We need a sprung wheel module that both drives and steers, for our guided vehicles and small automated forklifts. Castors carry most of the vehicle, but a badly placed load can put 1,000 kg on this one wheel, and it has to take that. Floors have joints and dips, so the wheel should follow 25 mm up and 25 mm down and keep its grip. I want 0.8 m/s, a steady pull of 300 N, and the same 300 N held with the power off. Standing still under full load it should steer a quarter turn in two seconds, reach at least 100° to either side, and know its angle at switch-on.

It bolts up under the vehicle frame with twelve M8 screws on a 184 mm circle, and the electrics must come apart in one go. Supply is 48 V, with motors of 600 W rated in all. With the wheel hanging free, keep it under 380 mm from floor to top. It must turn inside a 420 mm circle, weigh under 38 kg and work from -10 to +55 °C. A worn tyre must be replaceable without opening any gearing.

We'll build about 100 a month, 1,200 a year. It's a mid-priced product: it has to last, but nobody pays for show. We're a machine shop. Cutters and a simple mould are fine, casting or forging dies are not, and two fitters with a bench press must be able to put it together.

# The design

**What the floor asks of one wheel**

Full load is 9.81 kN. I add a side load of 0.3 times that, 2.9 kN at the floor. I take a 200 mm wheel with a 65 mm tread.

- Drive: 300 N at 100 mm is 30 N m, and 0.8 m/s is 76 rpm. A 400 W servo gives 1.27 N m at 3,000 rpm. At 83 % efficiency the ratio must lie between 30 / (1.27 × 0.83) = 28 and 3,000 / 76 = 39.
- Steering on the spot: with friction of 0.7, the tread scrubs with about 0.7 × 9,810 × 0.065 / 4 = 112 N m. That leaves 200 W for the steering motor.

**Layout inside 380 mm**

| Question | Chosen | Weighed against it | Why that loses |
|---|---|---|---|
| Spring travel | Two 150 mm swing arms on a leg behind the wheel | Vertical guides over the wheel | Wheel, plate, ring and 50 mm of travel leave about 90 mm of guide; at full load, with the wheel up, 2.9 kN at the floor then puts about 6 and 9 kN on its ends |
| Drive motor | On the axle, gears in the hub | Upright over the wheel, with a right-angle gear | Wheel, travel and a 104 mm motor leave 26 mm of height, and the motor fills the middle of the ring, where the cables must pass |
| Full load | Soft coils, then solid stops | Coils that carry it all | Each shock needs 9.81 / 2 × 2.91 = 14.3 kN, at about 11 times the spring rate |
| Cables | Service loop on the steering axis | Slip ring | Endless turning isn't asked for |

With the arms level the axle lies exactly under the steering axis, so the full load doesn't tilt the bearing. The leg's arcs are concentric with the wheel in that position.

**Soft on its springs, solid at 1,000 kg**

The arms hang 27.5° below level, which gives 150 × sin 27.5° = 69 mm of wheel travel for 21 mm of shock stroke. Each coil spring has 7.5 mm wire, 52.1 N/mm and 37 mm of preload: 1.93 kN. Through a lever of 3.73 the pair presses the wheel down with 1.03 kN at full droop. In 7 mm wire the same coils would give 0.78 kN. With about 150 N of own weight and a wet floor's friction of 0.5, that leaves a grip of 0.5 × (780 + 150) / (1 + 0.5 × 1.27) = 284 N, and a parked vehicle could slide on a slope. I set the ride height 35 mm above droop.

Near the top, each arm's disc squeezes a polyurethane helper spring on a post under the leg's wing. After 6 mm it lands on the post's 10 mm steel stem. At full load the coils carry about 2.1 kN, and each post takes (9.81 − 2.1) / (2 × sin 112°) = 4.2 kN. The side load, 100 mm below the axle, shifts about 3 kN from one post to the other. Even if one stem took all 7.5 kN, it would bear 7,500 / 78.5 = 96 MPa. The disc is round, though, and meets the stem along a 9.4 mm line: with a joint modulus of 104,000 MPa the peak is 0.418 × √(7,500 × 104,000 / (9.4 × 75)) = 440 MPa, so denting is to be tested. The coils are evenly pitched, so none closes on the way up, and each spring reaches (37 + 21.1) × 52.1 = 3.03 kN there. Its stress is 8 × 3,030 × 43.8 / (π × 7.5³) = 801 MPa, or about 1,010 MPa with a factor of 1.26 for the wire's curvature. The wire is shot-peened and preset; its fatigue life is still to be worked out.

The wheel ties the two arms together at one end and a 35 mm pivot shaft ties them at the other, so both share a side load.

The load stands 35 mm in front of the leg's seat. The four rear M8 screws take 9,810 × 35 × 61 / (4 × 61² + 2 × 15²) = 1.4 kN each. The side load adds up to 2,900 × 234 × 106 / 30,000 = 2.4 kN, and the sum, 3.8 kN, stays well under the 13.8 kN that each can clamp with at 200 MPa under its head (69 mm² of 6061-T6).

**35:1 inside the rim**

Two planetary stages share one internal gear of 85 teeth, with suns of 17. The first carrier drives the second sun, and the second stage's planets sit on fixed pins. The ratio is (1 + 5)² − 1 = 35, which gives 1.27 × 35 × 0.83 = 37 N m, 370 N and 0.9 m/s. Two 100 × 125 mm ball bearings carry the rim on the hub flanges, so floor loads bypass the gears. An Oldham coupling takes up the offset between motor and input shaft.

A 4 N m spring-applied brake on the input shaft holds 4 × 35 = 140 N m, or 1.4 kN at the tyre.

The tread is bonded to a steel band pressed 0.056 to 0.144 mm tight onto the rim. The band slides off past the closed hub covers.

**Steering round a fixed ring**

A 50:1 reducer turns a 20-tooth pinion round the fixed 110-tooth ring, 275:1 in all. That gives 0.64 × 275 × 0.91 = 160 N m and 65°/s. At the 320 N m limit the pinion carries 58 N m and 3.1 kN, against the reducer's 110 N m and 4 kN.

The bearing has 36 balls of 10 mm on a 156 mm circle. The side load tilts it with 2.9 × 0.259 = 0.75 kN m. With the vertical load and the side force itself, the worst ball sees about 1.6 kN.

A second pinion turns a multi-turn absolute encoder. Software ends the range at ±120°, a switch trips at 134° and steel blocks meet at 146°.

**Eight leads through a turning joint**

The five leads of the motors and the brake enter a slot in the leg and cross the upper rod. Those of the switches and the angle encoder join them at a spool under the plate, and from there all eight rise to one socket on the steering axis. The spool's 40 mm core keeps the 6.5 mm leads at 3.6 diameters of bend radius where they pass round it. Its flange stays 6 mm above the tyre at full bump. The shortest lead in the loop is 340 mm, so ±120° twists it by 353° a metre. The leads are a torsion grade of 360° a metre.

**Pieces, materials and processes**

At 1,200 a year without dies, nearly everything is cut from stock.

| Pieces | Material | Process, and what it asks |
|---|---|---|
| Bearing rings | 42CrMo4 | Turn, drill, harden and grind the raceway; hob the outer one, so its teeth run out freely |
| Plate, leg, arms, motor adapter, sensor housing | 6061-T6 | Mill; inside corners take a cutter's radius |
| Cable spool | 6061-T6 | Turn, tumble |
| Rim, tyre band, hub flanges, covers | C45 | Turn; grind the rim's and flanges' seats |
| Input shaft with the first sun, second sun, planets, steering pinion | 16MnCr5 | Hob, case-harden, grind |
| Internal gear, planet carrier | 42CrMo4 | Turn, broach right through |
| Planet pins | 100Cr6 | Turn, harden, grind |
| Pivot shaft and caps, rods, sleeves, bump stops, filling plug | 42CrMo4 | Turn |
| Sensing pinion; sensor shaft | C45; stainless 303 | Turn, hob; turn |
| Hard stops | C45 | Mill |
| Panel, channel, encoder bracket | DC01 | Laser; bend the last two |
| Tread | Polyurethane rubber | Cure on the band in a two-part mould |

Motors, reducer, brake, shocks, helper springs, encoder, switches, couplings, socket, rolling bearings, bushes, seals and the 24 V converter are bought.

**Building it and getting back in**

1. Fit the pivot shaft, bump stops and cable channel to the leg.
2. Close the hub on the bench, with its tyre, and bolt it to the far arm.
3. Bring hub and near arm onto the shaft; add brake, shocks and traction motor.
4. Bolt on the plate, then the steering drive, switches, spool and angle sensor.
5. Fill the slewing ring with balls, plug it and bolt it on.
6. Fit pinions and socket panel, then lay the cable loop at 0°.

The steering motor and reducer come off from below. For a tyre change the hub comes out of the arms, its two 3 mm grease passages are plugged, and the band is pressed off with the gears still shut.

**Check against the brief**

| Target | Verdict |
|---|---|
| 1,000 kg | To be worked out and tested: the loads on springs, posts and leg screws are above, but not the tread, the wheel bearings, the slewing raceway's limit, denting of the arms' discs on the stems or the side-load stress in arms and pivot |
| 25 mm up and down | Met at ride height, 10 to 60 mm of 69. Missed upward at 1,000 kg: the arms rest on their stops and only the tread cushions a rise. Question to the buyer: must it also follow at 1,000 kg? That takes over 14.3 kN per shock, too stiff for dips under a light load |
| 0.8 m/s | Met, 0.9 m/s |
| 300 N pull | Motor gives 370 N. Grip at full droop, driving the way that lifts the arms: 0.7 × (1,030 from the springs + about 150 of own weight) / (1 + 0.7 × 1.27) = 437 N. On a wet floor, with friction of 0.5, it is 0.5 × 1,180 / (1 + 0.5 × 1.27) = 361 N. Enough on both by these sums; to be tested |
| 300 N held without power | Brake holds 1.4 kN, but grip sets the same limits, 437 N on a dry floor and 361 N on a wet one; to be tested |
| 48 V, 600 W | Met for the motors, 400 + 200 W; brake, switches and angle encoder also need 0.6 A at 24 V, which a 24 W converter makes from the 48 V. It is packed with the module and fitted in the vehicle |
| Quarter turn in 2 s at full load | 1.4 s plus run-up; scrub torque to be tested |
| 100° each way | Met, 120°; life of the cable loop to be tested |
| Angle at switch-on | Met, by the multi-turn absolute encoder |
| M8 pattern, one plug | Met, twelve on 184 mm and one socket |
| Under 380 mm | Met, 342 mm |
| 420 mm circle | Met, about 370 mm |
| Under 38 kg | Met, 34 kg |
| Tyre change with gears shut | Met, once the two grease passages are plugged |
| -10 to +55 °C | To be tested, once the motors' maker has given their torque at 55 °C |
| No dies, two fitters | Dies: met. Assembly: to be tested |
| Mid price, 100 a month | Not costed; cost and machine hours are to be worked out before release |
| Has to last | Not shown: life of springs, gears, bearings and tread needs the buyer's duty hours |

Weak spots, still open:

- The cable loop has almost no twist in hand. Running on to the 146° stop gives the shortest lead 430° a metre, and just under the socket two leads may bend down to about 3 diameters, so every lead in the loop must measure at least 146 / 0.36 = 406 mm, the leads' maker must state their least bend radius, and the loop needs a cycling test.
- Steering has no brake and can drift without power. Question to the buyer: must it hold its angle then? That takes a steering motor with a brake.

Open points, not yet in the model that follows:

- Travel at full load, and steering that holds without power: release waits for the buyer's answers.
- Cable loop: the longer leads.

design.py (build123d, millimetres) builds the pieces and their assembly, and ends with product, the parts list, where each made piece names the folder of its shop programs. Its other words: bodies: what moves as one, the first standing still; joins: how the copies of a body hold; joints: a tree, each at 0 in the pose drawn; stops: copies that meet at the end of a range; loops: pins that close a linkage; couples: gears, screws, belts and cables; springs: their two ends; cables: drawn only; order: each copy with the way it comes from, and how far; show: about six seconds of the product at work; stands: false if it is held, hung or bolted down; mounted: what a wall, door or bench holds; bends: pressed aside as the other moves; part_of: the larger machine; yearly: how many are made in a year; spec: the ratings, loads, sizes and flows of such a product; drives: what moves each axis; tools: tool points with their payload; tolerances: datums, sizes and fits that matter, by piece. Part 1 of 3:

FILE: design.py
"""Sprung AGV steering drive wheel module: slewing ring, curved leg, two swing arms on coil-over shocks, planetary hub."""

from math import acos, atan2, cos, degrees, hypot, pi, radians, sin, sqrt, tan

from build123d import *


# ---------------------------------------------------------------- axes and links
WHEEL_D, WHEEL_W = 200, 65
ARM_LENGTH, DROOP = 150, 27.5  # pivot to axle; the arms hang this far below level on extended shocks
STEER_RANGE = 120
PIVOT_Z = WHEEL_D / 2 + ARM_LENGTH * sin(radians(DROOP))
LEG_H, PLATE_T = 134, 12  # pivot to the plate's underside
PLATE_Z = PIVOT_Z + LEG_H + PLATE_T  # top of the plate
LEAD = 0.5  # lead-in chamfer
PRESS, SLIP, RUN = 0.03, 0.02, 0.05  # on the diameter: interference, locating fit, running fit
K5, H7, M6 = 0.005, 0.009, 0.008  # middle of the bands of a small bearing's shaft and housing, and of a dowel

# Metric screws: pitch, clearance hole, head diameter, head height
METRIC = {3: (0.5, 3.4, 5.5, 3), 4: (0.7, 4.5, 7, 4), 5: (0.8, 5.5, 8.5, 5), 6: (1, 6.6, 10, 6), 8: (1.25, 9, 13, 8), 12: (1.75, 13.5, 18, 12)}
COUNTERSINK, FLUSH = {3: 6.9, 5: 11.4}, 0.1  # for ISO 10642 heads, which lie this far under the face
DOWEL_D, DOWEL_L, DOWEL_DEPTH, DOWEL_SLOT = 6, 16, 9, 2  # ISO 2338

# 60 mm servo flange: square, pilot, bolt circle, shaft, key
SERVO_W, SERVO_PILOT, SERVO_PILOT_H, SERVO_PCD, SERVO_SHAFT, SERVO_SHAFT_L, SERVO_KEY, SERVO_FLANGE = 60, 50, 3, 70, 14, 30, 5, 7
TRACTION_L, STEERING_L, SERVO_CAP, OUTLET_L, OUTLET_W, OUTLET_H = 104, 86, 21, 20, 30, 13.5

# ---------------------------------------------------------------- slewing ring (z = 0 on the plate)
SLEW_MODULE, SLEW_TEETH, SLEW_GAP, SLEW_FACE = 2, 110, 3.5, 19
BOSS_D, BOSS_H = 200, 4
SLEW_H = SLEW_GAP + SLEW_FACE
SLEW_TOP = SLEW_H + BOSS_H
RACE_D, RACE_Z, RACE_GAP, BALL_D, BALLS = 156, 13, 0.7, 10, 36
RACE_ARC, RACE_PLAY = 5.3, 0.02  # four-point raceway
SPACER_D, SPACER_T, SPACER_BORE, SPACER_WEB, SPACER_CUP = 8.5, 5.6, 3, 3.65, 6.4  # cupped; they leave 5 mm of the raceway free
INNER_BORE, INNER_SPIGOT, INNER_SPIGOT_H = 100, 108, 2.5
SEAL_W, SEAL_DEPTH, SEAL_SQUEEZE, SEAL_LEVELS = 2, 2.5, 0.4, (4.5, 19.5)
MOUNT_PCD, MOUNT_HOLES, MOUNT_DEPTH = 184, 12, 12  # M8
INNER_PCD, INNER_HOLES, INNER_SINK = 124, 8, 8.5  # M8
PLUG_D, PLUG_PIN, PLUG_PIN_R, PLUG_GROOVE, PLUG_SETBACK = 11, 4, 60, 3.5, 0.25
NIPPLE_DEPTH, NIPPLE_TILT = 8, 10  # M6 on the opposite side, tilted down so that it passes under the connector panel
# The connector panel bridges the fixed ring, sunk in its top, and carries one socket on the steering axis
PANEL_ANGLE, PANEL_L, PANEL_W, PANEL_D, PANEL_R, PANEL_T, PANEL_SINK, PANEL_PLAY = 45, 192, 28, 62, 8, 3, 3.3, 0.4
PANEL_SPAN, PANEL_PAIR, PANEL_THREAD = 174, 12, 6  # M3
SOCKET_COLLAR, SOCKET_D, SOCKET_L, SOCKET_FLANGE, SOCKET_FLANGE_T, SOCKET_PCD = 38, 42, 20, 56, 4, 50
SOCKET_GLAND, SOCKET_GLAND_L = 30, 5  # its rubber insert grips the eight jackets, so that no twist reaches the crimps
# Two hard stops, one sunk in the plate and one in the ring's underside, meet on flat faces that lie on radii
STOP_R, STOP_L, STOP_W, STOP_T, STOP_SINK, STOP_PLAY, STOP_STEP, STOP_ANGLE = 92.5, 72, 14, 8, 5, 0.2, 3.2, 17
STOP_SPAN, STOP_THREAD = 30, 9.5  # M5

# ---------------------------------------------------------------- steering plate and what it carries
PLATE_D, PLATE_CORNER, PLATE_CORNER_R = 250, 158, 4  # the squared corner is cut off this far from the axis
CABLE_HOLE, RECESS_DEPTH = 60, 3  # the wired socket passes through
SPOOL_R, SPOOL_ANGLE, SPOOL_CORE, SPOOL_D, SPOOL_H, SPOOL_T = 43, 145, 40, 96, 28, 2.5
SPOOL_SEAT, SPOOL_SEAT_DEPTH, SPOOL_PLAY, SPOOL_SPIGOT_H, SPOOL_THREAD = 14, 2.5, 0.2, 2, 15  # M6
PINION_TEETH, DRIVE_ANGLE, DRIVE_TURN, LOBE_W, LOBE_R = 20, 184, 49, 80.5, 8
PINION_HUB, PINION_SEAT, PINION_POCKET, PINION_WASHER = 30, 5, 26, 3
# 80 mm planetary reducer: square, pilot, circle of its four M6, shaft and key
REDUCER_W, REDUCER_PILOT, REDUCER_PCD, REDUCER_SHAFT, REDUCER_KEY = 80, 70, 90, 19, 6
REDUCER_D, REDUCER_L, REDUCER_RATIO, REDUCER_FLANGE = 76, 112, 50, 10
SENSE_TEETH, SENSE_ANGLE, SENSE_SHAFT, SENSE_COLLAR = 18, 45, 8, 10.5
HOUSING_D, HOUSING_T, HOUSING_EAR, HOUSING_SPAN, HOUSING_SPIGOT, HOUSING_SPIGOT_H, HOUSING_SCREW = 38, 12, 16, 48, 22, 2, 6
BEARING_688 = (8, 16, 5, 10.6)  # bore, outside, width, over the inner ring
HOUSING_BORE, HOUSING_SEAT, HOUSING_FLOOR, HOUSING_RECESS = 13.5, BEARING_688[1] + H7, 1.5, 2.2
BRACKET_T, BRACKET_W, BRACKET_IN, BRACKET_H, BRACKET_L = 1.2, 20, 32, 35, 60
ENCODER_D, ENCODER_L, ENCODER_BUSH, ENCODER_SHAFT, COUPLING_D, COUPLING_L = 26, 16, 10, 6, 16, 23
SWITCH_R, SWITCH_ANGLES, SWITCH_D, SWITCH_L, SWITCH_SINK = 96, (62, 118), 12, 52, 0.5  # M12 x 1
LEG_SCREWS = [(x, y) for y, xs in ((-96, (-47, -29, 29, 47)), (-50, (-39, 39))) for x in xs]  # M8
LEG_DOWELS = [(-52, -42), (52, -42)]
LEG_SINK, LEG_THREAD = 5.5, 16

ARM_IN, ARM_T = 34, 25
ARM_OUT = ARM_IN + ARM_T
BUSH = (35, 39, 26, 47, 2)  # flanged bush to ISO 3547: bore, outside, length, flange, its thickness
BUSH_SINK, BUSH_RECESS, BUSH_MOUTH, END_PLAY = 1.5, BUSH[3] + 1, 2, 0.15  # the seat's chamfer clears the bend under the flange
BUSH_Z = ARM_IN - END_PLAY - BUSH[4]
LEG_W = 2 * (BUSH_Z + BUSH_SINK)
BOSS_R = 25
LEG_OUTER, LEG_INNER = ARM_LENGTH + BOSS_R, ARM_LENGTH - BOSS_R
WING_R, WING_ANGLE, LEG_TAIL = 28, 49, -35
HEEL_R, HEEL_FILLET, SLOT_FLOOR, SLOT_W = 120, 10.5, 73, 38.4
HEEL_LIP = 1.5  # what stands below the cable slot at the heel's end
UPPER_EYE = (-75, 118)
# Under each wing a steel post holds a polyurethane helper spring; the arm's disc squeezes that, then lands on the post's stem inside it
HELPER, HELPER_SQUEEZE = (10.5, 25, 40), 6  # ISO 10069-1: bore, outside, length
BUMP_ANGLE, BUMP_SEAT, BUMP_X, BUMP_PIN, BUMP_PIN_L, BUMP_THREAD = 112, 121, 49.5, 10.8, 12, 12  # M6
BUMP_STEM, BUMP_D, BUMP_HEX, BUMP_STUD_L, BUMP_RELIEF, BUMP_RELIEF_L = 10, 30, 27, 10.5, 4.7, 1.5  # hexagon to ISO 272, for a deep socket
CHANNEL_SCREW = (-141, 93)  # M6
CHANNEL_T, CHANNEL_W, CHANNEL_H, CHANNEL_FRONT, CHANNEL_L, CHANNEL_R = 2, 38, 31, -160, 54, 5

# ---------------------------------------------------------------- swing arms (about the pivot: X to the axle)
DISC_R, ARM_FLARE, NECK_R, STEP_DEPTH = 75, 11.5, 20, 10
LOWER_EYE, LUG_R, LUG_NOTCH, MILL_R = (44, -45), 16.5, -38, 6.5
PIVOT_END, PIVOT_END_L, PIVOT_ROOT, PIVOT_MOUTH, PIVOT_BORE, PIVOT_THREAD = 28, 20.5, 0.8, 1, 21, 22.5  # M12
CAP_D, CAP_KEY = 32, 6
CAP_T, CAP_BOSS, CAP_BOSS_L, CAP_SHANK = 4, 20, 5, 20  # the boss backs the socket
HUB_PCD, HUB_ANGLES, HUB_SINK, HUB_RECESS = 94, (15, 165, 195, 345), 8, 8  # four M6
ADAPTER_T, ADAPTER_SPIGOT, ADAPTER_SPIGOT_H, ADAPTER_BORE, ADAPTER_RECESS, SERVO_R = 14, 41, 3, 36, 4.2, 3
BRAKE_D, BRAKE_L, BRAKE_PCD, BRAKE_BORE = 84, 22, 72, 22  # three M4

# ---------------------------------------------------------------- shocks and their pins
SLEEVE_D, SLEEVE_IN, EYE_BORE, EYE_D, EYE_W, SHOCK_X = 20, 22, 18, 29, 22, 91.5
SLEEVE_OUT = SHOCK_X + EYE_W / 2 + 0.2
EYE_BUSH = (16, EYE_BORE, 15)  # each eye rocks on a PTFE-lined bush: bore, outside, length
ROD_D, ROD_END, ROD_STUB, WASHER_D, WASHER_T = 12, 10, 6.5, 30, 2.5  # DIN 9021 washers
CLIPS = {10: (9.6, 1, 1.8), 20: (19, 1.2, 2.6), 25: (23.9, 1.2, 3)}  # DIN 471: groove, thickness, radial width
DAMPER_D, DAMPER_TOP, DAMPER_ROD, SEAT_D, SPRING_FROM, SPRING_L = 24, 115, 10, 42, 56, 108
BUFFER_D, BUFFER_SQUEEZE, GLAND_D, REBOUND_D, REBOUND_T = 22, 3, 21, 17, 4
WIRE_D, SPRING_FREE = 7.5, 145
# The barrel spring at each half turn: radius and height of the wire's centre
COILS = [(17.7, 0.5), (17.7, 4.5), (18.2, 8.5), (19.6, 14.2), (20.4, 19.9), (21.1, 25.6), (21.7, 31.3), (21.9, 36.9), (21.9, 42.6), (21.9, 48.3), (21.9, 54),
         (21.9, 59.7), (21.9, 65.4), (21.9, 71.1), (21.7, 76.8), (21.1, 82.4), (20.4, 88.1), (19.6, 93.8), (18.2, 99.5), (17.7, 103.5), (17.7, 107.5)]

# ---------------------------------------------------------------- wheel and planetary hub (z along the axle, 0 amid the wheel)
BAND_D, BAND_LIP, BAND_PRESS, TREAD_R, LOCK_W, LOCK_DEPTH, LOCK_Z = 165, 153, 0.1, 2, 8, 1, 14  # a press-on tyre
RIM_D, RIM_FACE, RIM_SHOULDER = 156, 28, 116
HUB_MODULE, SUN_TEETH, PLANET_TEETH, RING_TEETH, PLANETS = 1.25, 17, 34, 85, 3
ORBIT = HUB_MODULE * (SUN_TEETH + PLANET_TEETH) / 2
STAGE = RING_TEETH / SUN_TEETH
HUB_RATIO = (1 + STAGE) ** 2 - 1
GEAR_ROOM, RING_D, RING_W, RING_KEY, RING_KEY_L, RING_KEY_OUT = 14, 120, 27, 4, 20, 1.8
BEARING_6820, BEARING_6005, BEARING_6000 = (100, 125, 13, 107), (25, 47, 12, 32), (10, 26, 8, 15.1)
BEARING_IN, RIM_SEAT = 17, BEARING_6820[1] - PRESS  # N6, as the outer rings turn under the load
BEARING_OUT = BEARING_IN + BEARING_6820[2]
# Each wheel bearing lies between a shoulder and a retaining ring of its flange, so that the wheel ties the two arms together
WHEEL_CLIP, WHEEL_FLOAT = (98, 106, 1.5), 0.15  # groove, outside, thickness; play on either side
FLANGE_D, FLANGE_STEP, FLANGE_OUT, FLANGE_THREAD = 105, BEARING_OUT + WHEEL_FLOAT, ARM_IN + HUB_RECESS, 8.5
COVER_D, COVER_OUT, COVER_PCD, COVER_SCREWS, COVER_THREAD = 152, 33, 139, 6, 12.5  # M5
LIP_SEAL, COVER_BOSS, COVER_ROOM, COVER_RECESS = (105, 120, 7), 125, 127, 4
GREASE_R, GREASE_ANGLES, GREASE_WAY = 46.5, (-60, 60), 3  # nipple and vent on the far arm, M6, and their passages through its flange
PLANET_W, PLANET_POCKET, NEEDLE = 10, 17, (9, 13, 8)  # HK0908
NEEDLE_SEAT = NEEDLE[1] - 0.02  # N6: a drawn cup takes its size and its grip from the bore
PIN_HEAD, PIN_HEAD_T, PIN_DEEP, PIN_SEAT, PIN_PRESS, SHIM_T = 15, 1.5, 12, 7, 0.035, 0.5  # the journals are h5, as the needles need
CARRIER_D, CARRIER_T, SPLINE_D, SPLINE_BORE, SUN_BUSH = 82, 5, 21.75, 19.75, (10, 12, 10)
SUN_BORE = SUN_BUSH[1] + H7  # the bush lies under the teeth, clear of where the carrier squeezes the sun
STAGE_Z = (CARRIER_T / 2 + SHIM_T, -GEAR_ROOM + SHIM_T)  # far faces of the first and second planets
SUN_FLOAT = (0.3, 0.2)  # of the second sun between its shims: toward the motor and away from it
SHAFT_D, SHAFT_END, SHAFT_NECK, SHAFT_COLLAR, SHAFT_TOP, SHAFT_HOLLOW = 10, -71, 17.5, 30, 50, 8.5
# Oldham coupling: its disc slides on a tenon of the input shaft and on one of a hub that is keyed and clamped to the motor's shaft
OLDHAM_D, OLDHAM_BORE, OLDHAM_T, OLDHAM_HUB, OLDHAM_GAP, TENON_W, TENON_H = 33, 16, 10.6, 12, 0.2, 8, 4
BRAKE_KEY, BRAKE_KEY_L, BRAKE_KEY_Z, BRAKE_KEY_DEPTH = 3, 10, -65, 1.8
BACKLASH = {SLEW_MODULE: 0.1, HUB_MODULE: 0.06}  # off each wheel


# ---------------------------------------------------------------- sketching aids
def polar(r, angle, about=(0, 0)):
    return about[0] + r * cos(radians(angle)), about[1] + r * sin(radians(angle))


def around(d, count, first=0):
    return [polar(d / 2, first + k * 360 / count) for k in range(count)]


DRIVE_AT = polar(SLEW_MODULE * (SLEW_TEETH + PINION_TEETH) / 2, DRIVE_ANGLE)
SENSE_AT = polar(SLEW_MODULE * (SLEW_TEETH + SENSE_TEETH) / 2, SENSE_ANGLE)
SPOOL_AT = polar(SPOOL_R, SPOOL_ANGLE)
SERVO_HOLES = around(SERVO_PCD, 4, 45)
REDUCER_HOLES = [polar(REDUCER_PCD / 2, DRIVE_TURN + 45 + 90 * k, DRIVE_AT) for k in range(4)]
HOUSING_HOLES = [polar(way * HOUSING_SPAN / 2, SENSE_ANGLE, SENSE_AT) for way in (-1, 1)]
INNER_SCREWS = around(INNER_PCD, INNER_HOLES, 180 / INNER_HOLES)
PANEL_HOLES = [(a * PANEL_SPAN / 2, b * PANEL_PAIR / 2) for a in (1, -1) for b in (1, -1)]
PANEL_SCREWS = [polar(hypot(x, y), degrees(atan2(y, x)) + PANEL_ANGLE) for x, y in PANEL_HOLES]
SOCKET_HOLES = around(SOCKET_PCD, 4, 45)
STOP_HOLES = [(way * STOP_SPAN / 2, 0) for way in (-1, 1)]
PLATE_STOP_SCREWS, RING_STOP_SCREWS = ([(x, way * STOP_R) for x, _ in STOP_HOLES] for way in (1, -1))
SWITCHES = [polar(SWITCH_R, a) for a in SWITCH_ANGLES]
GREASE_HOLES = [polar(GREASE_R, a) for a in GREASE_ANGLES]
HUB_SCREWS, HUB_DOWEL = [polar(HUB_PCD / 2, a) for a in HUB_ANGLES], (HUB_PCD / 2, 0)
ARM_SCREWS = [(ARM_LENGTH + x, y) for x, y in HUB_SCREWS]
ARM_DOWEL = (ARM_LENGTH + HUB_DOWEL[0], 0)
PLANET_PINS = around(2 * ORBIT, PLANETS)


def tip_d(module, teeth):
    return module * (teeth + 2)


def chamfered(profile):
    """The corners (d, z) of a turned profile; a third number is a chamfer there."""
    points = []
    for k, (d, z, *size) in enumerate(profile):
        for other in (profile[k - 1], profile[(k + 1) % len(profile)]) if size else ():
            share = size[0] / hypot((other[0] - d) / 2, other[1] - z)
            points.append((d + (other[0] - d) * share, z + (other[1] - z) * share))
        if not size:
            points.append((d, z))
    return points


def section(profile):
    """The half section of a turned piece, to be revolved about Z."""
    return Face(Wire.make_polygon([(d / 2, 0, z) for d, z in chamfered(profile)]))


def tube(bore, outside, z0, z1, edge=0):
    """The profile of a plain ring."""
    c = (edge,) if edge else ()
    return [(bore, z0), (outside, z0, *c), (outside, z1, *c), (bore, z1)]


def half_tooth(module, teeth, r, play):
    """Half the angle that a 20 degree involute tooth, thicker by play, takes up at a radius."""
    pitch = module * teeth / 2
    involute = lambda r: tan(angle := acos(min(pitch * cos(radians(20)) / r, 1))) - angle
    return degrees((pi * module / 2 + play) / (2 * pitch) + involute(pitch) - involute(r))


def flanks(module, teeth, inner=False, steps=4):
    """Each tooth of a spur wheel as two rows of points, the first tooth on +X. inner: the gaps of an internal gear."""
    pitch = module * teeth / 2
    root, tip = (pitch - module, pitch + 1.25 * module) if inner else (pitch - 1.25 * module, pitch + module)
    half = lambda r: half_tooth(module, teeth, r, BACKLASH[module] * (1 if inner else -1))
    radii = [root + (tip - root) * k / steps for k in range(steps + 1)]
    return [([polar(r, a - half(r)) for r in radii], [polar(r, a + half(r)) for r in radii[::-1]]) for a in (k * 360 / teeth for k in range(teeth))]


def gear(module, teeth, inner=False):
    """The outline of a spur wheel."""
    rows, edges = flanks(module, teeth, inner), []
    land = lambda a, b: Edge.make_three_point_arc(a, (Vector(a) + Vector(b)).normalized() * hypot(*a), b)
    for (up, down), (following, _) in zip(rows, rows[1:] + rows[:1]):
        edges += [Edge.make_spline([Vector(p) for p in up]), land(up[-1], down[0]), Edge.make_spline([Vector(p) for p in down]), land(down[-1], following[0])]
    return Face(Wire(edges))


def meshing(angle, driver_teeth, teeth):
    """How far a wheel is turned that meshes, in that direction, with one that has a tooth on +X."""
    return angle + 180 + 180 / teeth + angle * driver_teeth / teeth


def drilled(points, d, z0, z1, plane=Plane.XY):
    """The sketch of a group of holes at z0 and the way to z1, for extrude."""
    with BuildSketch(plane.offset(z0), mode=Mode.PRIVATE) as holes:
        with Locations(*points):
            Circle(d / 2)
    return dict(to_extrude=holes.sketch, amount=abs(z1 - z0), dir=plane.z_dir * (1 if z1 > z0 else -1), mode=Mode.SUBTRACT)


def mouths(points, d, z, way, size=LEAD, plane=Plane.XY):
    """Countersinks at the mouths of holes in a face that looks up (1) or down (-1)."""
    return [Solid.make_cone(d / 2 + size, d / 2, size, Plane(plane.from_local_coords((*p, z)), z_dir=plane.z_dir * -way)) for p in points]


def pilots(points, size, z, depth, plane=Plane.XY):
    """What the tap drill leaves under blind threads that end at z + depth."""
    pitch = METRIC[size][0]
    return drilled(points, size - pitch, z + depth, z + depth + (2 if depth > 0 else -2) * pitch, plane)


def near(sketch, point):
    return sketch.vertices().sort_by_distance(point)[0]


def raceway(side):
    """The gothic arch of the inner (-1) or outer (1) ring, to be revolved."""
    shift = (RACE_ARC - BALL_D / 2 - RACE_PLAY) / sqrt(2)
    with BuildSketch(Plane.XZ, mode=Mode.PRIVATE) as arch:
        for way, mode in ((1, Mode.ADD), (-1, Mode.INTERSECT)):
            with Locations((RACE_D / 2 - side * shift, RACE_Z + way * shift)):
                Circle(RACE_ARC, mode=mode)
    return arch.sketch


# ================================================================ made pieces: slewing ring
OUTER_RING = [(RACE_D + RACE_GAP, SLEW_GAP, 0.8), (tip_d(SLEW_MODULE, SLEW_TEETH), SLEW_GAP, LEAD), (tip_d(SLEW_MODULE, SLEW_TEETH), SLEW_H, LEAD),
              (BOSS_D, SLEW_H), (BOSS_D, SLEW_TOP, LEAD), (RACE_D + RACE_GAP, SLEW_TOP, 0.8)]
PANEL_Z, STOP_FLOOR = SLEW_TOP - PANEL_SINK, SLEW_GAP + STOP_SINK


def stop_outline(play=0):
    with BuildSketch(mode=Mode.PRIVATE) as outline:
        SlotOverall(STOP_L + play, STOP_W + play)
    return outline.sketch


def make_outer_ring():
    with BuildPart() as ring:
        revolve(section(OUTER_RING), Axis.Z)
        revolve(raceway(1), Axis.Z, mode=Mode.SUBTRACT)
        extrude(**drilled(around(MOUNT_PCD, MOUNT_HOLES), 8, SLEW_TOP, SLEW_TOP - MOUNT_DEPTH))
        extrude(**pilots(around(MOUNT_PCD, MOUNT_HOLES), 8, SLEW_TOP, -MOUNT_DEPTH))
        with BuildSketch(Plane.XY.offset(PANEL_Z)):
            SlotOverall(PANEL_L + PANEL_PLAY, PANEL_W + PANEL_PLAY, rotation=PANEL_ANGLE)
        extrude(amount=PANEL_SINK, mode=Mode.SUBTRACT)
        extrude(**drilled(PANEL_SCREWS, 3, PANEL_Z, PANEL_Z - PANEL_THREAD))
        extrude(**pilots(PANEL_SCREWS, 3, PANEL_Z, -PANEL_THREAD))
        extrude(Pos(0, -STOP_R, STOP_FLOOR) * stop_outline(STOP_PLAY), -STOP_SINK, mode=Mode.SUBTRACT)
        extrude(**drilled(RING_STOP_SCREWS, 5, STOP_FLOOR, STOP_FLOOR + STOP_THREAD))
        extrude(**pilots(RING_STOP_SCREWS, 5, STOP_FLOOR, STOP_THREAD))
        extrude(gear(SLEW_MODULE, SLEW_TEETH), SLEW_TOP + 1, dir=(0, 0, 1), mode=Mode.INTERSECT)
    return ring.part


INNER_RING = [(INNER_BORE, -INNER_SPIGOT_H, LEAD), (INNER_SPIGOT - RUN, -INNER_SPIGOT_H, LEAD), (INNER_SPIGOT - RUN, 0), (RACE_D - RACE_GAP, 0, LEAD),
              (RACE_D - RACE_GAP, SLEW_H, 0.3), (INNER_BORE, SLEW_H, LEAD)]
NIPPLE_RUN = (RACE_D - BALL_D - INNER_BORE) / 2  # from the bore to the raceway's root
NIPPLE = Plane((-INNER_BORE / 2, 0, RACE_Z - NIPPLE_RUN * tan(radians(NIPPLE_TILT))), x_dir=(0, 1, 0), z_dir=(cos(radians(NIPPLE_TILT)), 0, -sin(radians(NIPPLE_TILT))))


def make_inner_ring():
    radial = Plane.YZ.shift_origin((0, 0, RACE_Z))
    with BuildPart() as ring:
        revolve(section(INNER_RING), Axis.Z)
        revolve(raceway(-1), Axis.Z, mode=Mode.SUBTRACT)
        for z in SEAL_LEVELS:
            revolve(section(tube(RACE_D - RACE_GAP - 2 * SEAL_DEPTH, RACE_D, z, z + SEAL_W)), Axis.Z, mode=Mode.SUBTRACT)
        extrude(**drilled(INNER_SCREWS, METRIC[8][1], SLEW_H, 0))
        extrude(**drilled(INNER_SCREWS, 14, SLEW_H, SLEW_H - INNER_SINK))
        extrude(**drilled([(0, 0)], PLUG_D, 0, RACE_D / 2, radial))  # filling hole
        extrude(**drilled([(PLUG_PIN_R, 0)], PLUG_PIN, SLEW_H, 0))
        extrude(**drilled([(0, 0)], 6, 2, -NIPPLE_DEPTH, NIPPLE))  # grease nipple
        extrude(**drilled([(0, 0)], 5, 2, -NIPPLE_RUN - BALL_D / 2, NIPPLE))
    return ring.part


PLUG_L = (RACE_D - BALL_D - INNER_BORE) / 2 - PLUG_SETBACK + PLUG_GROOVE
FILLING_PLUG = [(0, 0), (PLUG_D - SLIP, 0, LEAD), (PLUG_D - SLIP, PLUG_L), (0, PLUG_L)]


def make_filling_plug():
    with BuildPart() as plug:
        revolve(section(FILLING_PLUG), Axis.Z)
        extrude(**drilled([(0, PLUG_L - PLUG_GROOVE + BALL_D / 2)], BALL_D, -PLUG_D, PLUG_D, Plane.YZ))
        extrude(**drilled([(0, PLUG_PIN_R - INNER_BORE / 2)], PLUG_PIN, -PLUG_D, PLUG_D, Plane.XZ))
    return plug.part


# ================================================================ made pieces: plate, steering drive and angle sensor
def plate_outline():
    r = PLATE_D / 2
    cut = PLATE_CORNER * sqrt(2) - r
    corners = [polar(LOBE_W / sqrt(2), DRIVE_TURN + a, DRIVE_AT) for a in (45, 135, 225)]
    touch = [polar(r, degrees(atan2(y, x) - way * acos(r / hypot(x, y)))) for (x, y), way in zip(corners[::2], (1, -1))]
    with BuildSketch(mode=Mode.PRIVATE) as outline:
        with BuildLine():
            Polyline((r, 0), (r, cut), (cut, r), (0, r))
            RadiusArc((0, r), touch[0], -r)
            Polyline(touch[0], *corners, touch[1])
            RadiusArc(touch[1], (r, 0), -r)
        make_face()
        fillet([near(outline, p) for p in ((r, cut), (cut, r))], PLATE_CORNER_R)
        fillet([near(outline, p) for p in corners], LOBE_R)
    return outline.sketch


def make_steering_plate():
    under = -PLATE_T
    with BuildPart() as plate:
        extrude(plate_outline(), PLATE_T, dir=(0, 0, -1))
        extrude(**drilled([(0, 0)], CABLE_HOLE, 0, under))
        extrude(**drilled([(0, 0)], INNER_SPIGOT, 0, -RECESS_DEPTH))
        extrude(**drilled(INNER_SCREWS, 8, 0, under))
        extrude(**drilled(HOUSING_HOLES, HOUSING_SCREW, 0, under))
        extrude(**drilled(SWITCHES, SWITCH_D, 0, under))
        extrude(**drilled(LEG_SCREWS, METRIC[8][1], 0, under))
        extrude(**drilled(LEG_SCREWS, 14, 0, -LEG_SINK))
        extrude(**drilled(LEG_DOWELS[:1], DOWEL_D, 0, under))
        with BuildSketch():  # the second dowel only clocks the leg
            with Locations(LEG_DOWELS[1]):
                SlotCenterToCenter(DOWEL_SLOT, DOWEL_D + RUN)
        extrude(amount=under, mode=Mode.SUBTRACT)
        extrude(**drilled(PLATE_STOP_SCREWS, 5, 0, under))
        extrude(**drilled(REDUCER_HOLES, 6, 0, under))
        extrude(**drilled([DRIVE_AT], REDUCER_PILOT, 0, under))
        extrude(**drilled([SENSE_AT], HOUSING_BORE, 0, under))
        extrude(**drilled([SENSE_AT], HOUSING_SPIGOT, under, under + HOUSING_RECESS))  # its floor keeps the sensor's bearings in
        extrude(**drilled([SPOOL_AT], METRIC[6][1], 0, under))
        extrude(**drilled([SPOOL_AT], SPOOL_SEAT, under, under + SPOOL_SEAT_DEPTH))
        extrude(Pos(0, STOP_R) * stop_outline(STOP_PLAY), -STOP_SINK, mode=Mode.SUBTRACT)
        add(mouths([(0, 0)], INNER_SPIGOT, 0, 1) + mouths([(0, 0)], CABLE_HOLE, -RECESS_DEPTH, 1) + mouths([(0, 0)], CABLE_HOLE, under, -1) + mouths([DRIVE_AT], REDUCER_PILOT, under, -1)
            + mouths([SENSE_AT], HOUSING_SPIGOT, under, -1) + mouths([SPOOL_AT], SPOOL_SEAT, under, -1), mode=Mode.SUBTRACT)
    return plate.part


CABLE_SPOOL = [(0, -SPOOL_H), (SPOOL_D, -SPOOL_H, LEAD), (SPOOL_D, SPOOL_T - SPOOL_H, 1), (SPOOL_CORE, SPOOL_T - SPOOL_H, 2), (SPOOL_CORE, 0, 1),
               (SPOOL_SEAT - SPOOL_PLAY, 0), (SPOOL_SEAT - SPOOL_PLAY, SPOOL_SPIGOT_H, LEAD), (0, SPOOL_SPIGOT_H)]


def make_cable_spool():
    """Its core seats under the plate on z = 0."""
    with BuildPart() as spool:
        revolve(section(CABLE_SPOOL), Axis.Z)
        extrude(**drilled([(0, 0)], 6, SPOOL_SPIGOT_H, SPOOL_SPIGOT_H - SPOOL_THREAD))
        extrude(**pilots([(0, 0)], 6, SPOOL_SPIGOT_H, -SPOOL_THREAD))
    return spool.part


STOP_FACE = [((STOP_R + y) * tan(radians(STOP_ANGLE)), y) for y in (-STOP_W, STOP_W)]  # the steering axis lies toward -Y


def make_hard_stop():
    """Its stepped ends lie in the pocket, which takes the blow off the screws."""
    with BuildPart() as stop:
        extrude(stop_outline(), STOP_T)
        with BuildSketch(Plane.XY.offset(STOP_T)):
            Polygon(STOP_FACE[0], (STOP_L, -STOP_W), (STOP_L, STOP_W), STOP_FACE[1], align=None)
            mirror(about=Plane.YZ)
        extrude(amount=-STOP_STEP, mode=Mode.SUBTRACT)
        with Locations(*[(x, y, STOP_T) for x, y in STOP_HOLES]):
            CounterSinkHole(METRIC[5][1] / 2, COUNTERSINK[5] / 2, counter_sink_angle=90)
    return stop.part


PINION_FOOT = PINION_SEAT - PLATE_T  # on the shoulder of the reducer's shaft
PINION_FLOOR = SERVO_SHAFT_L - PLATE_T + 0.5
SERVO_KEYWAY, PINION_KEYWAY = SERVO_SHAFT / 2 + 2.3, REDUCER_SHAFT / 2 + 2.8  # DIN 6885
STEERING_PINION = [(REDUCER_SHAFT, PINION_FOOT, LEAD), (PINION_HUB, PINION_FOOT, LEAD), (PINION_HUB, SLEW_GAP), (tip_d(SLEW_MODULE, PINION_TEETH), SLEW_GAP, LEAD),
                   (tip_d(SLEW_MODULE, PINION_TEETH), SLEW_H, LEAD), (PINION_POCKET, SLEW_H), (PINION_POCKET, PINION_FLOOR), (REDUCER_SHAFT, PINION_FLOOR)]


def make_steering_pinion():
    with BuildPart() as pinion:
        revolve(section(STEERING_PINION), Axis.Z)
        extrude(gear(SLEW_MODULE, PINION_TEETH), SLEW_H, both=True, mode=Mode.INTERSECT)
        Box(PINION_KEYWAY, REDUCER_KEY, 2 * SLEW_H, align=(Align.MIN, Align.CENTER, Align.CENTER), mode=Mode.SUBTRACT)
    return pinion.part


SENSING_PINION = [(SENSE_SHAFT, SLEW_GAP, LEAD), (tip_d(SLEW_MODULE, SENSE_TEETH), SLEW_GAP, LEAD), (tip_d(SLEW_MODULE, SENSE_TEETH), SLEW_H, LEAD), (SENSE_SHAFT, SLEW_H, LEAD)]
SET_SCREW_Z, SET_SCREW_SINK, SET_SCREW_FLOOR, SHAFT_FLAT = SLEW_GAP + SLEW_FACE / 2, 6, 14.5, 3.5  # M4, sunk under the roots


def make_sensing_pinion():
    radial = Plane.YZ.shift_origin((0, 0, SET_SCREW_Z))
    with BuildPart() as pinion:
        revolve(section(SENSING_PINION), Axis.Z)
        extrude(gear(SLEW_MODULE, SENSE_TEETH), SLEW_H, both=True, mode=Mode.INTERSECT)
        extrude(**drilled([(0, 0)], 4, 0, SET_SCREW_FLOOR, radial))
        extrude(**drilled([(0, 0)], SET_SCREW_SINK, SET_SCREW_FLOOR, tip_d(SLEW_MODULE, SENSE_TEETH), radial))
    return pinion.part


HOUSING_TOP, HOUSING_FOOT = HOUSING_SPIGOT_H - PLATE_T, -PLATE_T - HOUSING_T
SENSOR_LEVELS = (HOUSING_TOP - BEARING_688[2], HOUSING_FOOT + HOUSING_FLOOR)  # undersides of the two bearings
COUPLING_TOP = HOUSING_FOOT - 3
SENSOR_SHAFT = [(0, COUPLING_TOP - 10), (SENSE_SHAFT + K5, COUPLING_TOP - 10, LEAD), (SENSE_SHAFT + K5, HOUSING_TOP), (SENSE_COLLAR, HOUSING_TOP), (SENSE_COLLAR, SLEW_GAP),
                (SENSE_SHAFT - SLIP, SLEW_GAP), (SENSE_SHAFT - SLIP, SLEW_H + 1, LEAD), (0, SLEW_H + 1)]
FLAT_L = 8  # for the set screw


def make_sensor_shaft():
    with BuildPart() as shaft:
        revolve(section(SENSOR_SHAFT), Axis.Z)
        with Locations((SHAFT_FLAT, 0, SET_SCREW_Z)):
            Box(SENSE_SHAFT, SENSE_SHAFT, FLAT_L, align=(Align.MIN, Align.CENTER, Align.CENTER), mode=Mode.SUBTRACT)
    return shaft.part


def housing_outline():
    big, ear, half = HOUSING_D / 2, HOUSING_EAR / 2, HOUSING_SPAN / 2
    angle = degrees(acos((big - ear) / half))
    with BuildSketch(mode=Mode.PRIVATE) as outline:
        with BuildLine():
            ThreePointArc(polar(ear, -angle, (half, 0)), (half + ear, 0), polar(ear, angle, (half, 0)))
            for way in (1, -1):
                Line(polar(ear, way * angle, (half, 0)), polar(big, way * angle))
                ThreePointArc(polar(big, way * angle), (0, way * big), polar(big, way * (180 - angle)))
                Line(polar(big, way * (180 - angle)), polar(ear, way * (180 - angle), (-half, 0)))
            ThreePointArc(polar(ear, 180 - angle, (-half, 0)), (-half - ear, 0), polar(ear, angle - 180, (-half, 0)))
        make_face()
    return outline.sketch


EARS = [(way * HOUSING_SPAN / 2, 0) for way in (-1, 1)]


def make_sensor_housing():
    with BuildPart() as housing:
        extrude(Pos(0, 0, HOUSING_FOOT) * housing_outline(), HOUSING_T, dir=(0, 0, 1))
        revolve(section([(0, -PLATE_T), (HOUSING_SPIGOT - RUN, -PLATE_T), (HOUSING_SPIGOT - RUN, HOUSING_TOP, 0.3), (0, HOUSING_TOP)]), Axis.Z)
        extrude(**drilled([(0, 0)], HOUSING_BORE, HOUSING_TOP, HOUSING_FOOT))
        extrude(**drilled([(0, 0)], HOUSING_SEAT, HOUSING_TOP, SENSOR_LEVELS[1]))
        add(mouths([(0, 0)], HOUSING_SEAT, HOUSING_TOP, 1, 0.3), mode=Mode.SUBTRACT)
        extrude(**drilled(EARS, METRIC[HOUSING_SCREW][1], -PLATE_T, HOUSING_FOOT))
    return housing.part


def make_encoder_bracket():
    t, inner, end, floor = BRACKET_T, BRACKET_IN / 2, BRACKET_L / 2, -BRACKET_H
    half = [(inner, floor + t), (inner, 0), (end, 0), (end, -t), (inner + t, -t), (inner + t, floor)]
    with BuildPart() as bracket:
        with BuildSketch(Plane.XZ) as hat:
            Polygon(*[(-x, z) for x, z in half], *half[::-1], align=None)
            for corners, radius in (((half[0], half[4]), t), ((half[1], half[5]), 2 * t)):
                fillet([near(hat, (way * x, z)) for x, z in corners for way in (1, -1)], radius)
        extrude(amount=BRACKET_W / 2, both=True)
        extrude(**drilled(EARS, METRIC[HOUSING_SCREW][1], 0, -t))
        extrude(**drilled([(0, 0)], ENCODER_BUSH + 0.4, floor, floor + t))
    return bracket.part


def panel_outline():
    corner = sqrt(PANEL_D**2 - PANEL_W**2) / 2
    with BuildSketch(mode=Mode.PRIVATE) as outline:
        SlotOverall(PANEL_L, PANEL_W)
        Circle(PANEL_D / 2)
        fillet([near(outline, (a * corner, b * PANEL_W / 2)) for a in (1, -1) for b in (1, -1)], PANEL_R)
    return outline.sketch


def make_connector_panel():
    with BuildPart() as panel:
        extrude(panel_outline(), PANEL_T)
        extrude(**drilled([(0, 0)], SOCKET_COLLAR + PANEL_PLAY, 0, PANEL_T))
        with Locations(*[(x, y, PANEL_T) for x, y in PANEL_HOLES + SOCKET_HOLES]):
            CounterSinkHole(METRIC[3][1] / 2, COUNTERSINK[3] / 2, counter_sink_angle=90)
    return panel.part


# ================================================================ made pieces: leg, arms and pins
WING_AT = polar(LEG_INNER + WING_R, 180 - WING_ANGLE)
LEG_TOP = Plane(origin=(0, LEG_H, 0), x_dir=(0, 0, 1), z_dir=(0, 1, 0))  # x and y as on the plate
BUMP_FACE = Plane((*polar(BUMP_SEAT, BUMP_ANGLE), 0), x_dir=(0, 0, 1), z_dir=(*polar(-1, BUMP_ANGLE), 0))  # under the wings; it looks at the axle of level arms
BUMP_SCREWS = [(way * BUMP_X, 0) for way in (1, -1)]


def on_arc(r, x=None, y=None):
    """A point of the leg's arcs, from its height or its distance from the steering axis."""
    return (-sqrt(r * r - y * y), y) if x is None else (x, sqrt(r * r - x * x))


def leg_outline():
    heel, lip = on_arc(LEG_INNER, y=SLOT_FLOOR - HEEL_LIP - 2), on_arc(HEEL_R, y=SLOT_FLOOR - HEEL_LIP)
    with BuildSketch(mode=Mode.PRIVATE) as outline:
        with BuildLine():
            ThreePointArc((-LEG_OUTER, 0), (-ARM_LENGTH, -BOSS_R), (-LEG_INNER, 0))
            RadiusArc((-LEG_INNER, 0), heel, LEG_INNER)
            Line(heel, lip)
            RadiusArc(lip, on_arc(HEEL_R, LEG_TAIL), HEEL_R)
            Polyline(on_arc(HEEL_R, LEG_TAIL), (LEG_TAIL, LEG_H), on_arc(LEG_OUTER, y=LEG_H))
            RadiusArc(on_arc(LEG_OUTER, y=LEG_H), (-LEG_OUTER, 0), -LEG_OUTER)
        make_face()
        fillet(near(outline, heel), HEEL_FILLET)
    return outline.sketch


def wing_outline():
    reach = LEG_INNER + WING_R
    crease = polar(LEG_OUTER, 180 - WING_ANGLE + degrees(acos((LEG_OUTER**2 + reach**2 - WING_R**2) / (2 * LEG_OUTER * reach))))
    touch = polar(LEG_INNER, 180 - WING_ANGLE)
    kink = polar(LEG_INNER, BUMP_ANGLE + degrees(acos(BUMP_SEAT / LEG_INNER)))
    tail = (LEG_TAIL, (BUMP_SEAT - LEG_TAIL * cos(radians(BUMP_ANGLE))) / sin(radians(BUMP_ANGLE)))
    with BuildSketch(mode=Mode.PRIVATE) as outline:
        with BuildLine():
            ThreePointArc(crease, polar(WING_R, 250, WING_AT), touch)
            RadiusArc(touch, kink, LEG_INNER)
            Polyline(kink, tail, (LEG_TAIL, LEG_H), on_arc(LEG_OUTER, y=LEG_H))
            RadiusArc(on_arc(LEG_OUTER, y=LEG_H), crease, -LEG_OUTER)
        make_face()
        fillet(near(outline, kink), HEEL_FILLET)
    return outline.sketch


def make_leg():
    pivot = [(-ARM_LENGTH, 0)]
    with BuildPart() as leg:
        extrude(leg_outline(), LEG_W / 2, both=True)
        extrude(wing_outline(), ARM_OUT, both=True)
        with Locations((0, SLOT_FLOOR, 0)):  # cable slot
            Box(2 * LEG_OUTER, LEG_H, SLOT_W, align=(Align.CENTER, Align.MIN, Align.CENTER), mode=Mode.SUBTRACT)
        extrude(**drilled(pivot, BUSH[1], -ARM_OUT, ARM_OUT))
        extrude(**drilled([UPPER_EYE], SLEEVE_D, -ARM_OUT, ARM_OUT))
        extrude(**drilled([CHANNEL_SCREW], METRIC[6][1], -ARM_OUT, ARM_OUT))
        for way in (1, -1):
            extrude(**drilled(pivot, BUSH_RECESS, way * BUSH_Z, way * LEG_W / 2))
            add(mouths(pivot, BUSH[1], way * BUSH_Z, way, BUSH_MOUTH) + mouths([UPPER_EYE], SLEEVE_D, way * ARM_OUT, way, 0.3), mode=Mode.SUBTRACT)
        extrude(**drilled(LEG_SCREWS, 8, 0, -LEG_THREAD, LEG_TOP))
        extrude(**pilots(LEG_SCREWS, 8, 0, -LEG_THREAD, LEG_TOP))
        extrude(**drilled(LEG_DOWELS, DOWEL_D, 0, -DOWEL_DEPTH, LEG_TOP))
        extrude(**drilled(BUMP_SCREWS, 6, 0, -BUMP_THREAD, BUMP_FACE))
        extrude(**pilots(BUMP_SCREWS, 6, 0, -BUMP_THREAD, BUMP_FACE))
    return leg.part


BUMP_TIP = BUMP_SEAT - DISC_R
BUMP_H = BUMP_TIP + HELPER_SQUEEZE - HELPER[2]
BUMP_STOP = [(0, -BUMP_STUD_L), (6, -BUMP_STUD_L, 0.7), (6, -BUMP_RELIEF_L), (BUMP_RELIEF, -BUMP_RELIEF_L), (BUMP_RELIEF, 0), (BUMP_D, 0, 2), (BUMP_D, BUMP_H, 2),
             (BUMP_PIN, BUMP_H), (BUMP_PIN, BUMP_H + BUMP_PIN_L), (BUMP_STEM, BUMP_H + BUMP_PIN_L + 2), (BUMP_STEM, BUMP_TIP, 0.3), (0, BUMP_TIP)]


def bump_hexagon():
    with BuildSketch(mode=Mode.PRIVATE) as hexagon:
        RegularPolygon(BUMP_HEX / 2, 6, major_radius=False)
    return hexagon.sketch


def make_bump_stop():
    """An M6 stud, the helper spring's hexagon seat, the pin that it grips, and the stem that ends the arm's travel."""
    with BuildPart() as stop:
        revolve(section(BUMP_STOP), Axis.Z)
        extrude(bump_hexagon(), BUMP_TIP, both=True, mode=Mode.INTERSECT)
    return stop.part


def make_cable_channel():
    t, outer = CHANNEL_T, CHANNEL_W / 2
    half = [(outer, 0), (outer, CHANNEL_H), (outer - t, CHANNEL_H), (outer - t, t)]
    with BuildPart() as channel:
        with BuildSketch(Plane.XZ) as u:
            Polygon(*half, *[(-x, z) for x, z in half[::-1]], align=None)
            for (x, z), radius in ((half[0], 2 * t), (half[3], t)):
                fillet([near(u, (way * x, z)) for way in (1, -1)], radius)
        extrude(amount=-CHANNEL_L)
        fillet(channel.edges().filter_by(Axis.X).group_by(Axis.Z)[-1], CHANNEL_R)
        extrude(**drilled([(CHANNEL_SCREW[0] - CHANNEL_FRONT, CHANNEL_SCREW[1] - SLOT_FLOOR)], METRIC[6][1] + 0.4, -outer, outer, Plane.YZ))
    return channel.part


ARM_FLAT = LOWER_EYE[1] - LUG_R


def arm_outline():
    def on_flank(way, x):
        x0, y0 = polar(BOSS_R, way * (90 + ARM_FLARE))
        return x, y0 + way * (x - x0) * tan(radians(ARM_FLARE))

    front, rear = LOWER_EYE[0] - LUG_R, LOWER_EYE[0] + LUG_R
    with BuildSketch(mode=Mode.PRIVATE) as outline:
        with BuildLine():
            ThreePointArc(polar(BOSS_R, 90 + ARM_FLARE), (-BOSS_R, 0), polar(BOSS_R, -90 - ARM_FLARE))
            Polyline(polar(BOSS_R, -90 - ARM_FLARE), on_flank(-1, front), (front, LOWER_EYE[1]))
            ThreePointArc((front, LOWER_EYE[1]), (LOWER_EYE[0], ARM_FLAT), (rear, LOWER_EYE[1]))
            Polyline((rear, LOWER_EYE[1]), (rear, LUG_NOTCH), (ARM_LENGTH, LUG_NOTCH), on_flank(1, ARM_LENGTH), polar(BOSS_R, 90 + ARM_FLARE))
        make_face()
        with Locations((ARM_LENGTH, 0)):
            Circle(DISC_R)
        fillet([near(outline, p) for p in (on_flank(-1, front), (rear, LUG_NOTCH), (ARM_LENGTH - sqrt(DISC_R**2 - LUG_NOTCH**2), LUG_NOTCH))], MILL_R)
        fillet(near(outline, on_flank(1, ARM_LENGTH - DISC_R)), NECK_R)
    return outline.sketch


MOTOR_HOLES = [(ARM_LENGTH + x, y) for x, y in SERVO_HOLES]
BRAKE_HOLES = [(ARM_LENGTH + x, y) for x, y in around(BRAKE_PCD, 3)]
NEAR_TAPPED, FAR_TAPPED = {5: MOTOR_HOLES}, {4: BRAKE_HOLES, 6: [(ARM_LENGTH + x, y) for x, y in GREASE_HOLES]}

def swing_arm(centre_bore, tapped):
    """An arm with its inner face on z = 0."""
    axle, pivot = [(ARM_LENGTH, 0)], [(0, 0)]
    with BuildPart() as arm:
        extrude(arm_outline(), ARM_T, dir=(0, 0, 1))
        with Locations((ARM_LENGTH, ARM_FLAT, ARM_T)):
            Box(2 * DISC_R, DISC_R, STEP_DEPTH, align=(Align.CENTER, Align.MAX, Align.MAX), mode=Mode.SUBTRACT)
        extrude(**drilled(pivot, PIVOT_END, 0, ARM_T))
        extrude(**drilled(pivot, CAP_D + 0.5, ARM_T, ARM_T - CAP_T))
        extrude(**drilled([LOWER_EYE], SLEEVE_D, 0, ARM_T))
        extrude(**drilled(axle, COVER_ROOM, 0, COVER_RECESS))
        extrude(**drilled(axle, FLANGE_D, 0, HUB_RECESS))
        extrude(**drilled(axle, centre_bore, 0, ARM_T))
        extrude(**drilled(ARM_SCREWS, METRIC[6][1], 0, ARM_T))
        extrude(**drilled(ARM_SCREWS, 11, ARM_T, ARM_T - HUB_SINK))
        with BuildSketch(Plane.XY.offset(HUB_RECESS)):  # the dowel only clocks the flange
            with Locations(ARM_DOWEL):
                SlotCenterToCenter(DOWEL_SLOT, DOWEL_D + RUN)
        extrude(amount=DOWEL_DEPTH, mode=Mode.SUBTRACT)
        for size, places in tapped.items():
            extrude(**drilled(places, size, HUB_RECESS, ARM_T))
        add(mouths(axle, FLANGE_D, COVER_RECESS, -1) + mouths(pivot, PIVOT_END, 0, -1, PIVOT_MOUTH) + mouths([LOWER_EYE], SLEEVE_D, ARM_T, 1, 0.3)
            + mouths(axle, centre_bore, ARM_T, 1), mode=Mode.SUBTRACT)
    return arm.part


def make_near_arm():
    return swing_arm(ADAPTER_SPIGOT, NEAR_TAPPED)


def make_far_arm():
    with BuildPart() as arm:
        add(mirror(swing_arm(BRAKE_BORE, FAR_TAPPED), Plane.XY, mode=Mode.PRIVATE))
    return arm.part


def servo_square():
    with BuildSketch(mode=Mode.PRIVATE) as square:
        RectangleRounded(SERVO_W, SERVO_W, SERVO_R)
    return square.sketch


def make_motor_adapter():
    with BuildPart() as adapter:
        extrude(servo_square(), ADAPTER_T)
        revolve(section([(0, -ADAPTER_SPIGOT_H), (ADAPTER_SPIGOT - RUN, -ADAPTER_SPIGOT_H, LEAD), (ADAPTER_SPIGOT - RUN, 0), (0, 0)]), Axis.Z)
        extrude(**drilled([(0, 0)], ADAPTER_BORE, -ADAPTER_SPIGOT_H, ADAPTER_T))
        extrude(**drilled([(0, 0)], SERVO_PILOT, ADAPTER_T, ADAPTER_T - ADAPTER_RECESS))
        extrude(**drilled(SERVO_HOLES, METRIC[5][1], 0, ADAPTER_T))
        add(mouths([(0, 0)], SERVO_PILOT, ADAPTER_T, 1), mode=Mode.SUBTRACT)
    return adapter.part


def both_ways(half):
    """A profile that is the same on either side of z = 0, from its upper half."""
    return [(d, -z, *c) for d, z, *c in half[::-1]] + half


PIVOT_TIP = ARM_IN + PIVOT_END_L
PIVOT_FLOOR = PIVOT_TIP - CAP_BOSS_L
PIVOT_SHAFT = [(0, -PIVOT_FLOOR), *both_ways([(BUSH[0] - RUN, ARM_IN, LEAD), (PIVOT_END - SLIP, ARM_IN), (PIVOT_END - SLIP, PIVOT_TIP, LEAD), (PIVOT_BORE, PIVOT_TIP, LEAD), (PIVOT_BORE, PIVOT_FLOOR)]),
               (0, PIVOT_FLOOR)]


def make_pivot_shaft():
    with BuildPart() as shaft:
        with BuildSketch(Plane.XZ) as half:
            Polygon(*[(d / 2, z) for d, z in chamfered(PIVOT_SHAFT)], align=None)
            fillet([near(half, (PIVOT_END / 2, way * ARM_IN)) for way in (1, -1)], PIVOT_ROOT)
        revolve(axis=Axis.Z)
        for way in (1, -1):
            extrude(**drilled([(0, 0)], 12, way * PIVOT_TIP, way * (PIVOT_TIP - PIVOT_THREAD)))
            extrude(**pilots([(0, 0)], 12, way * PIVOT_TIP, -way * PIVOT_THREAD))
    return shaft.part


CAP_RELIEF, CAP_THREAD_FROM, CAP_SOCKET = 9.6, CAP_BOSS_L + 3.5, 5
PIVOT_CAP = [(0, -CAP_SHANK), (12, -CAP_SHANK, 1.2), (12, -CAP_THREAD_FROM), (CAP_RELIEF, -CAP_THREAD_FROM), (CAP_RELIEF, -CAP_BOSS_L), (CAP_BOSS, -CAP_BOSS_L), (CAP_BOSS, 0),
             (CAP_D, 0), (CAP_D, CAP_T, 0.3), (0, CAP_T)]


def make_pivot_cap():
    with BuildPart() as cap:
        revolve(section(PIVOT_CAP), Axis.Z)
        with BuildSketch(Plane.XY.offset(CAP_T)):
            RegularPolygon(CAP_KEY / 2, 6, major_radius=False)
        extrude(amount=-CAP_SOCKET, mode=Mode.SUBTRACT)
    return cap.part


def clip_groove(d, z):
    """The groove of a DIN 471 circlip that lies on a face at z."""
    return tube(CLIPS[d][0], d + 1, z, z + CLIPS[d][1] + 0.1)


EYE_FROM = SHOCK_X - EYE_W / 2 - 0.2
SHOCK_SLEEVE = [(ROD_D, SLEEVE_IN, 0.3), (SLEEVE_D - SLIP, SLEEVE_IN, LEAD), (SLEEVE_D - SLIP, EYE_FROM), (EYE_BUSH[0] - RUN, EYE_FROM), (EYE_BUSH[0] - RUN, SLEEVE_OUT, LEAD), (ROD_D, SLEEVE_OUT, 0.3)]


def make_shock_sleeve():
    with BuildPart() as sleeve:
        revolve(section(SHOCK_SLEEVE), Axis.Z)
        revolve(section(clip_groove(SLEEVE_D, ARM_OUT)), Axis.Z, mode=Mode.SUBTRACT)
    return sleeve.part


ROD_TIP, CENTRE_D = SLEEVE_OUT + ROD_STUB, 3
CROSS_ROD = [(0, CENTRE_D * sqrt(3) / 2 - ROD_TIP), *both_ways([(ROD_D - SLIP, SLEEVE_OUT, 0.3), (ROD_END, SLEEVE_OUT), (ROD_END, ROD_TIP, LEAD), (CENTRE_D, ROD_TIP)]), (0, ROD_TIP - CENTRE_D * sqrt(3) / 2)]


def make_cross_rod():
    groove = clip_groove(ROD_END, SLEEVE_OUT + WASHER_T)
    with BuildPart() as rod:
        revolve(section(CROSS_ROD), Axis.Z)
        for way in (1, -1):
            revolve(section([(d, way * z) for d, z in groove]), Axis.Z, mode=Mode.SUBTRACT)
    return rod.part


# ================================================================ made pieces: wheel and planetary hub
RIM = [(RIM_SHOULDER, -BEARING_IN, LEAD), (RIM_SEAT, -BEARING_IN), *both_ways([(RIM_D + BAND_PRESS, RIM_FACE, 1), (RIM_SEAT, RIM_FACE, LEAD)]), (RIM_SEAT, BEARING_IN),
       (RING_D, BEARING_IN, LEAD), (RING_D, -RING_W / 2), (RIM_SHOULDER, -RING_W / 2)]
COVER_HOLES = around(COVER_PCD, COVER_SCREWS)


def make_rim():
    with BuildPart() as rim:
        revolve(section(RIM), Axis.Z)
        Box(RING_D / 2 + RING_KEY_OUT, RING_KEY, WHEEL_W, align=(Align.MIN, Align.CENTER, Align.CENTER), mode=Mode.SUBTRACT)
        for way in (1, -1):
            extrude(**drilled(COVER_HOLES, 5, way * RIM_FACE, way * (RIM_FACE - COVER_THREAD)))
            extrude(**pilots(COVER_HOLES, 5, way * RIM_FACE, -way * COVER_THREAD))
    return rim.part


TYRE_BAND = [(RIM_D, -WHEEL_W / 2, 1), (BAND_D, -WHEEL_W / 2), (BAND_D, WHEEL_W / 2), (BAND_LIP, WHEEL_W / 2, LEAD), (BAND_LIP, RIM_FACE), (RIM_D, RIM_FACE)]
LOCKS = [tube(BAND_D - 2 * LOCK_DEPTH, BAND_D, z - LOCK_W / 2, z + LOCK_W / 2) for z in (-LOCK_Z, LOCK_Z)]


def make_tyre_band():
    """It is pressed on up to its lip; a worn tyre is pressed off with the gear room shut."""
    with BuildPart() as band:
        revolve(section(TYRE_BAND), Axis.Z)
        for lock in LOCKS:
            revolve(section(lock), Axis.Z, mode=Mode.SUBTRACT)
    return band.part


def make_tread():
    with BuildPart() as tread:
        revolve(section(tube(BAND_D, WHEEL_D, -WHEEL_W / 2, WHEEL_W / 2)), Axis.Z)
        fillet(tread.edges().filter_by(GeomType.CIRCLE).group_by(SortBy.RADIUS)[-1], TREAD_R)
        for lock in LOCKS:
            revolve(section(lock), Axis.Z)
    return tread.part


RING_TIP = HUB_MODULE * (RING_TEETH - 2)
RING_KEY_FLOOR = RING_D / 2 + RING_KEY_OUT - 0.2 - RING_KEY
RING_GEAR = tube(RING_TIP, RING_D + 2 * PRESS, -RING_W / 2, RING_W / 2, 0.8)


def keyway(r, z, length, width):
    """The sketch of a DIN 6885 key seat along Z whose floor lies r from the axis, toward +X."""
    with BuildSketch(Plane.YZ.offset(r), mode=Mode.PRIVATE) as seat:
        with Locations((0, z)):
            SlotOverall(length, width, rotation=90)
    return seat.sketch


def make_ring_gear():
    with BuildPart() as ring:
        revolve(section(RING_GEAR), Axis.Z)
        extrude(gear(HUB_MODULE, RING_TEETH, inner=True), GEAR_ROOM, both=True, mode=Mode.SUBTRACT)
        extrude(keyway(RING_KEY_FLOOR, 0, RING_KEY_L, RING_KEY), RING_KEY, mode=Mode.SUBTRACT)
    return ring.part


COVER_SEAT, COVER_FLOOR, SEAL_OUT = BEARING_6820[1] + RUN, BEARING_OUT + 0.1, BEARING_OUT + LIP_SEAL[2]  # it is centred on the bearing's outer ring, and keeps it in
HUB_COVER = [(COVER_SEAT, RIM_FACE, LEAD), (COVER_D, RIM_FACE, LEAD), (COVER_D, COVER_OUT, LEAD), (COVER_BOSS, COVER_OUT), (COVER_BOSS, SEAL_OUT, LEAD), (LIP_SEAL[1], SEAL_OUT, LEAD),
             (LIP_SEAL[1], COVER_FLOOR), (COVER_SEAT, COVER_FLOOR)]


def make_hub_cover():
    with BuildPart() as cover:
        revolve(section(HUB_COVER), Axis.Z)
        with Locations(*[(x, y, COVER_OUT) for x, y in COVER_HOLES]):
            CounterSinkHole(METRIC[5][1] / 2, COUNTERSINK[5] / 2, counter_sink_angle=90)
    return cover.part


def flange_profile(bearing, bore):
    seat = FLANGE_OUT - bearing[2]
    return [(bore, GEAR_ROOM), (BEARING_6820[0] - 0.01, GEAR_ROOM, LEAD), (BEARING_6820[0] - 0.01, FLANGE_STEP), (FLANGE_D - RUN, FLANGE_STEP), (FLANGE_D - RUN, FLANGE_OUT, 1),
            (bearing[1], FLANGE_OUT, LEAD), (bearing[1], seat), *([(bore, seat)] if bore > bearing[3] else [(BRAKE_BORE, seat), (BRAKE_BORE, seat - 1), (bore, seat - 1)])]


NEAR_FLANGE, FAR_FLANGE = flange_profile(BEARING_6005, ADAPTER_SPIGOT), flange_profile(BEARING_6000, SHAFT_D + 1)
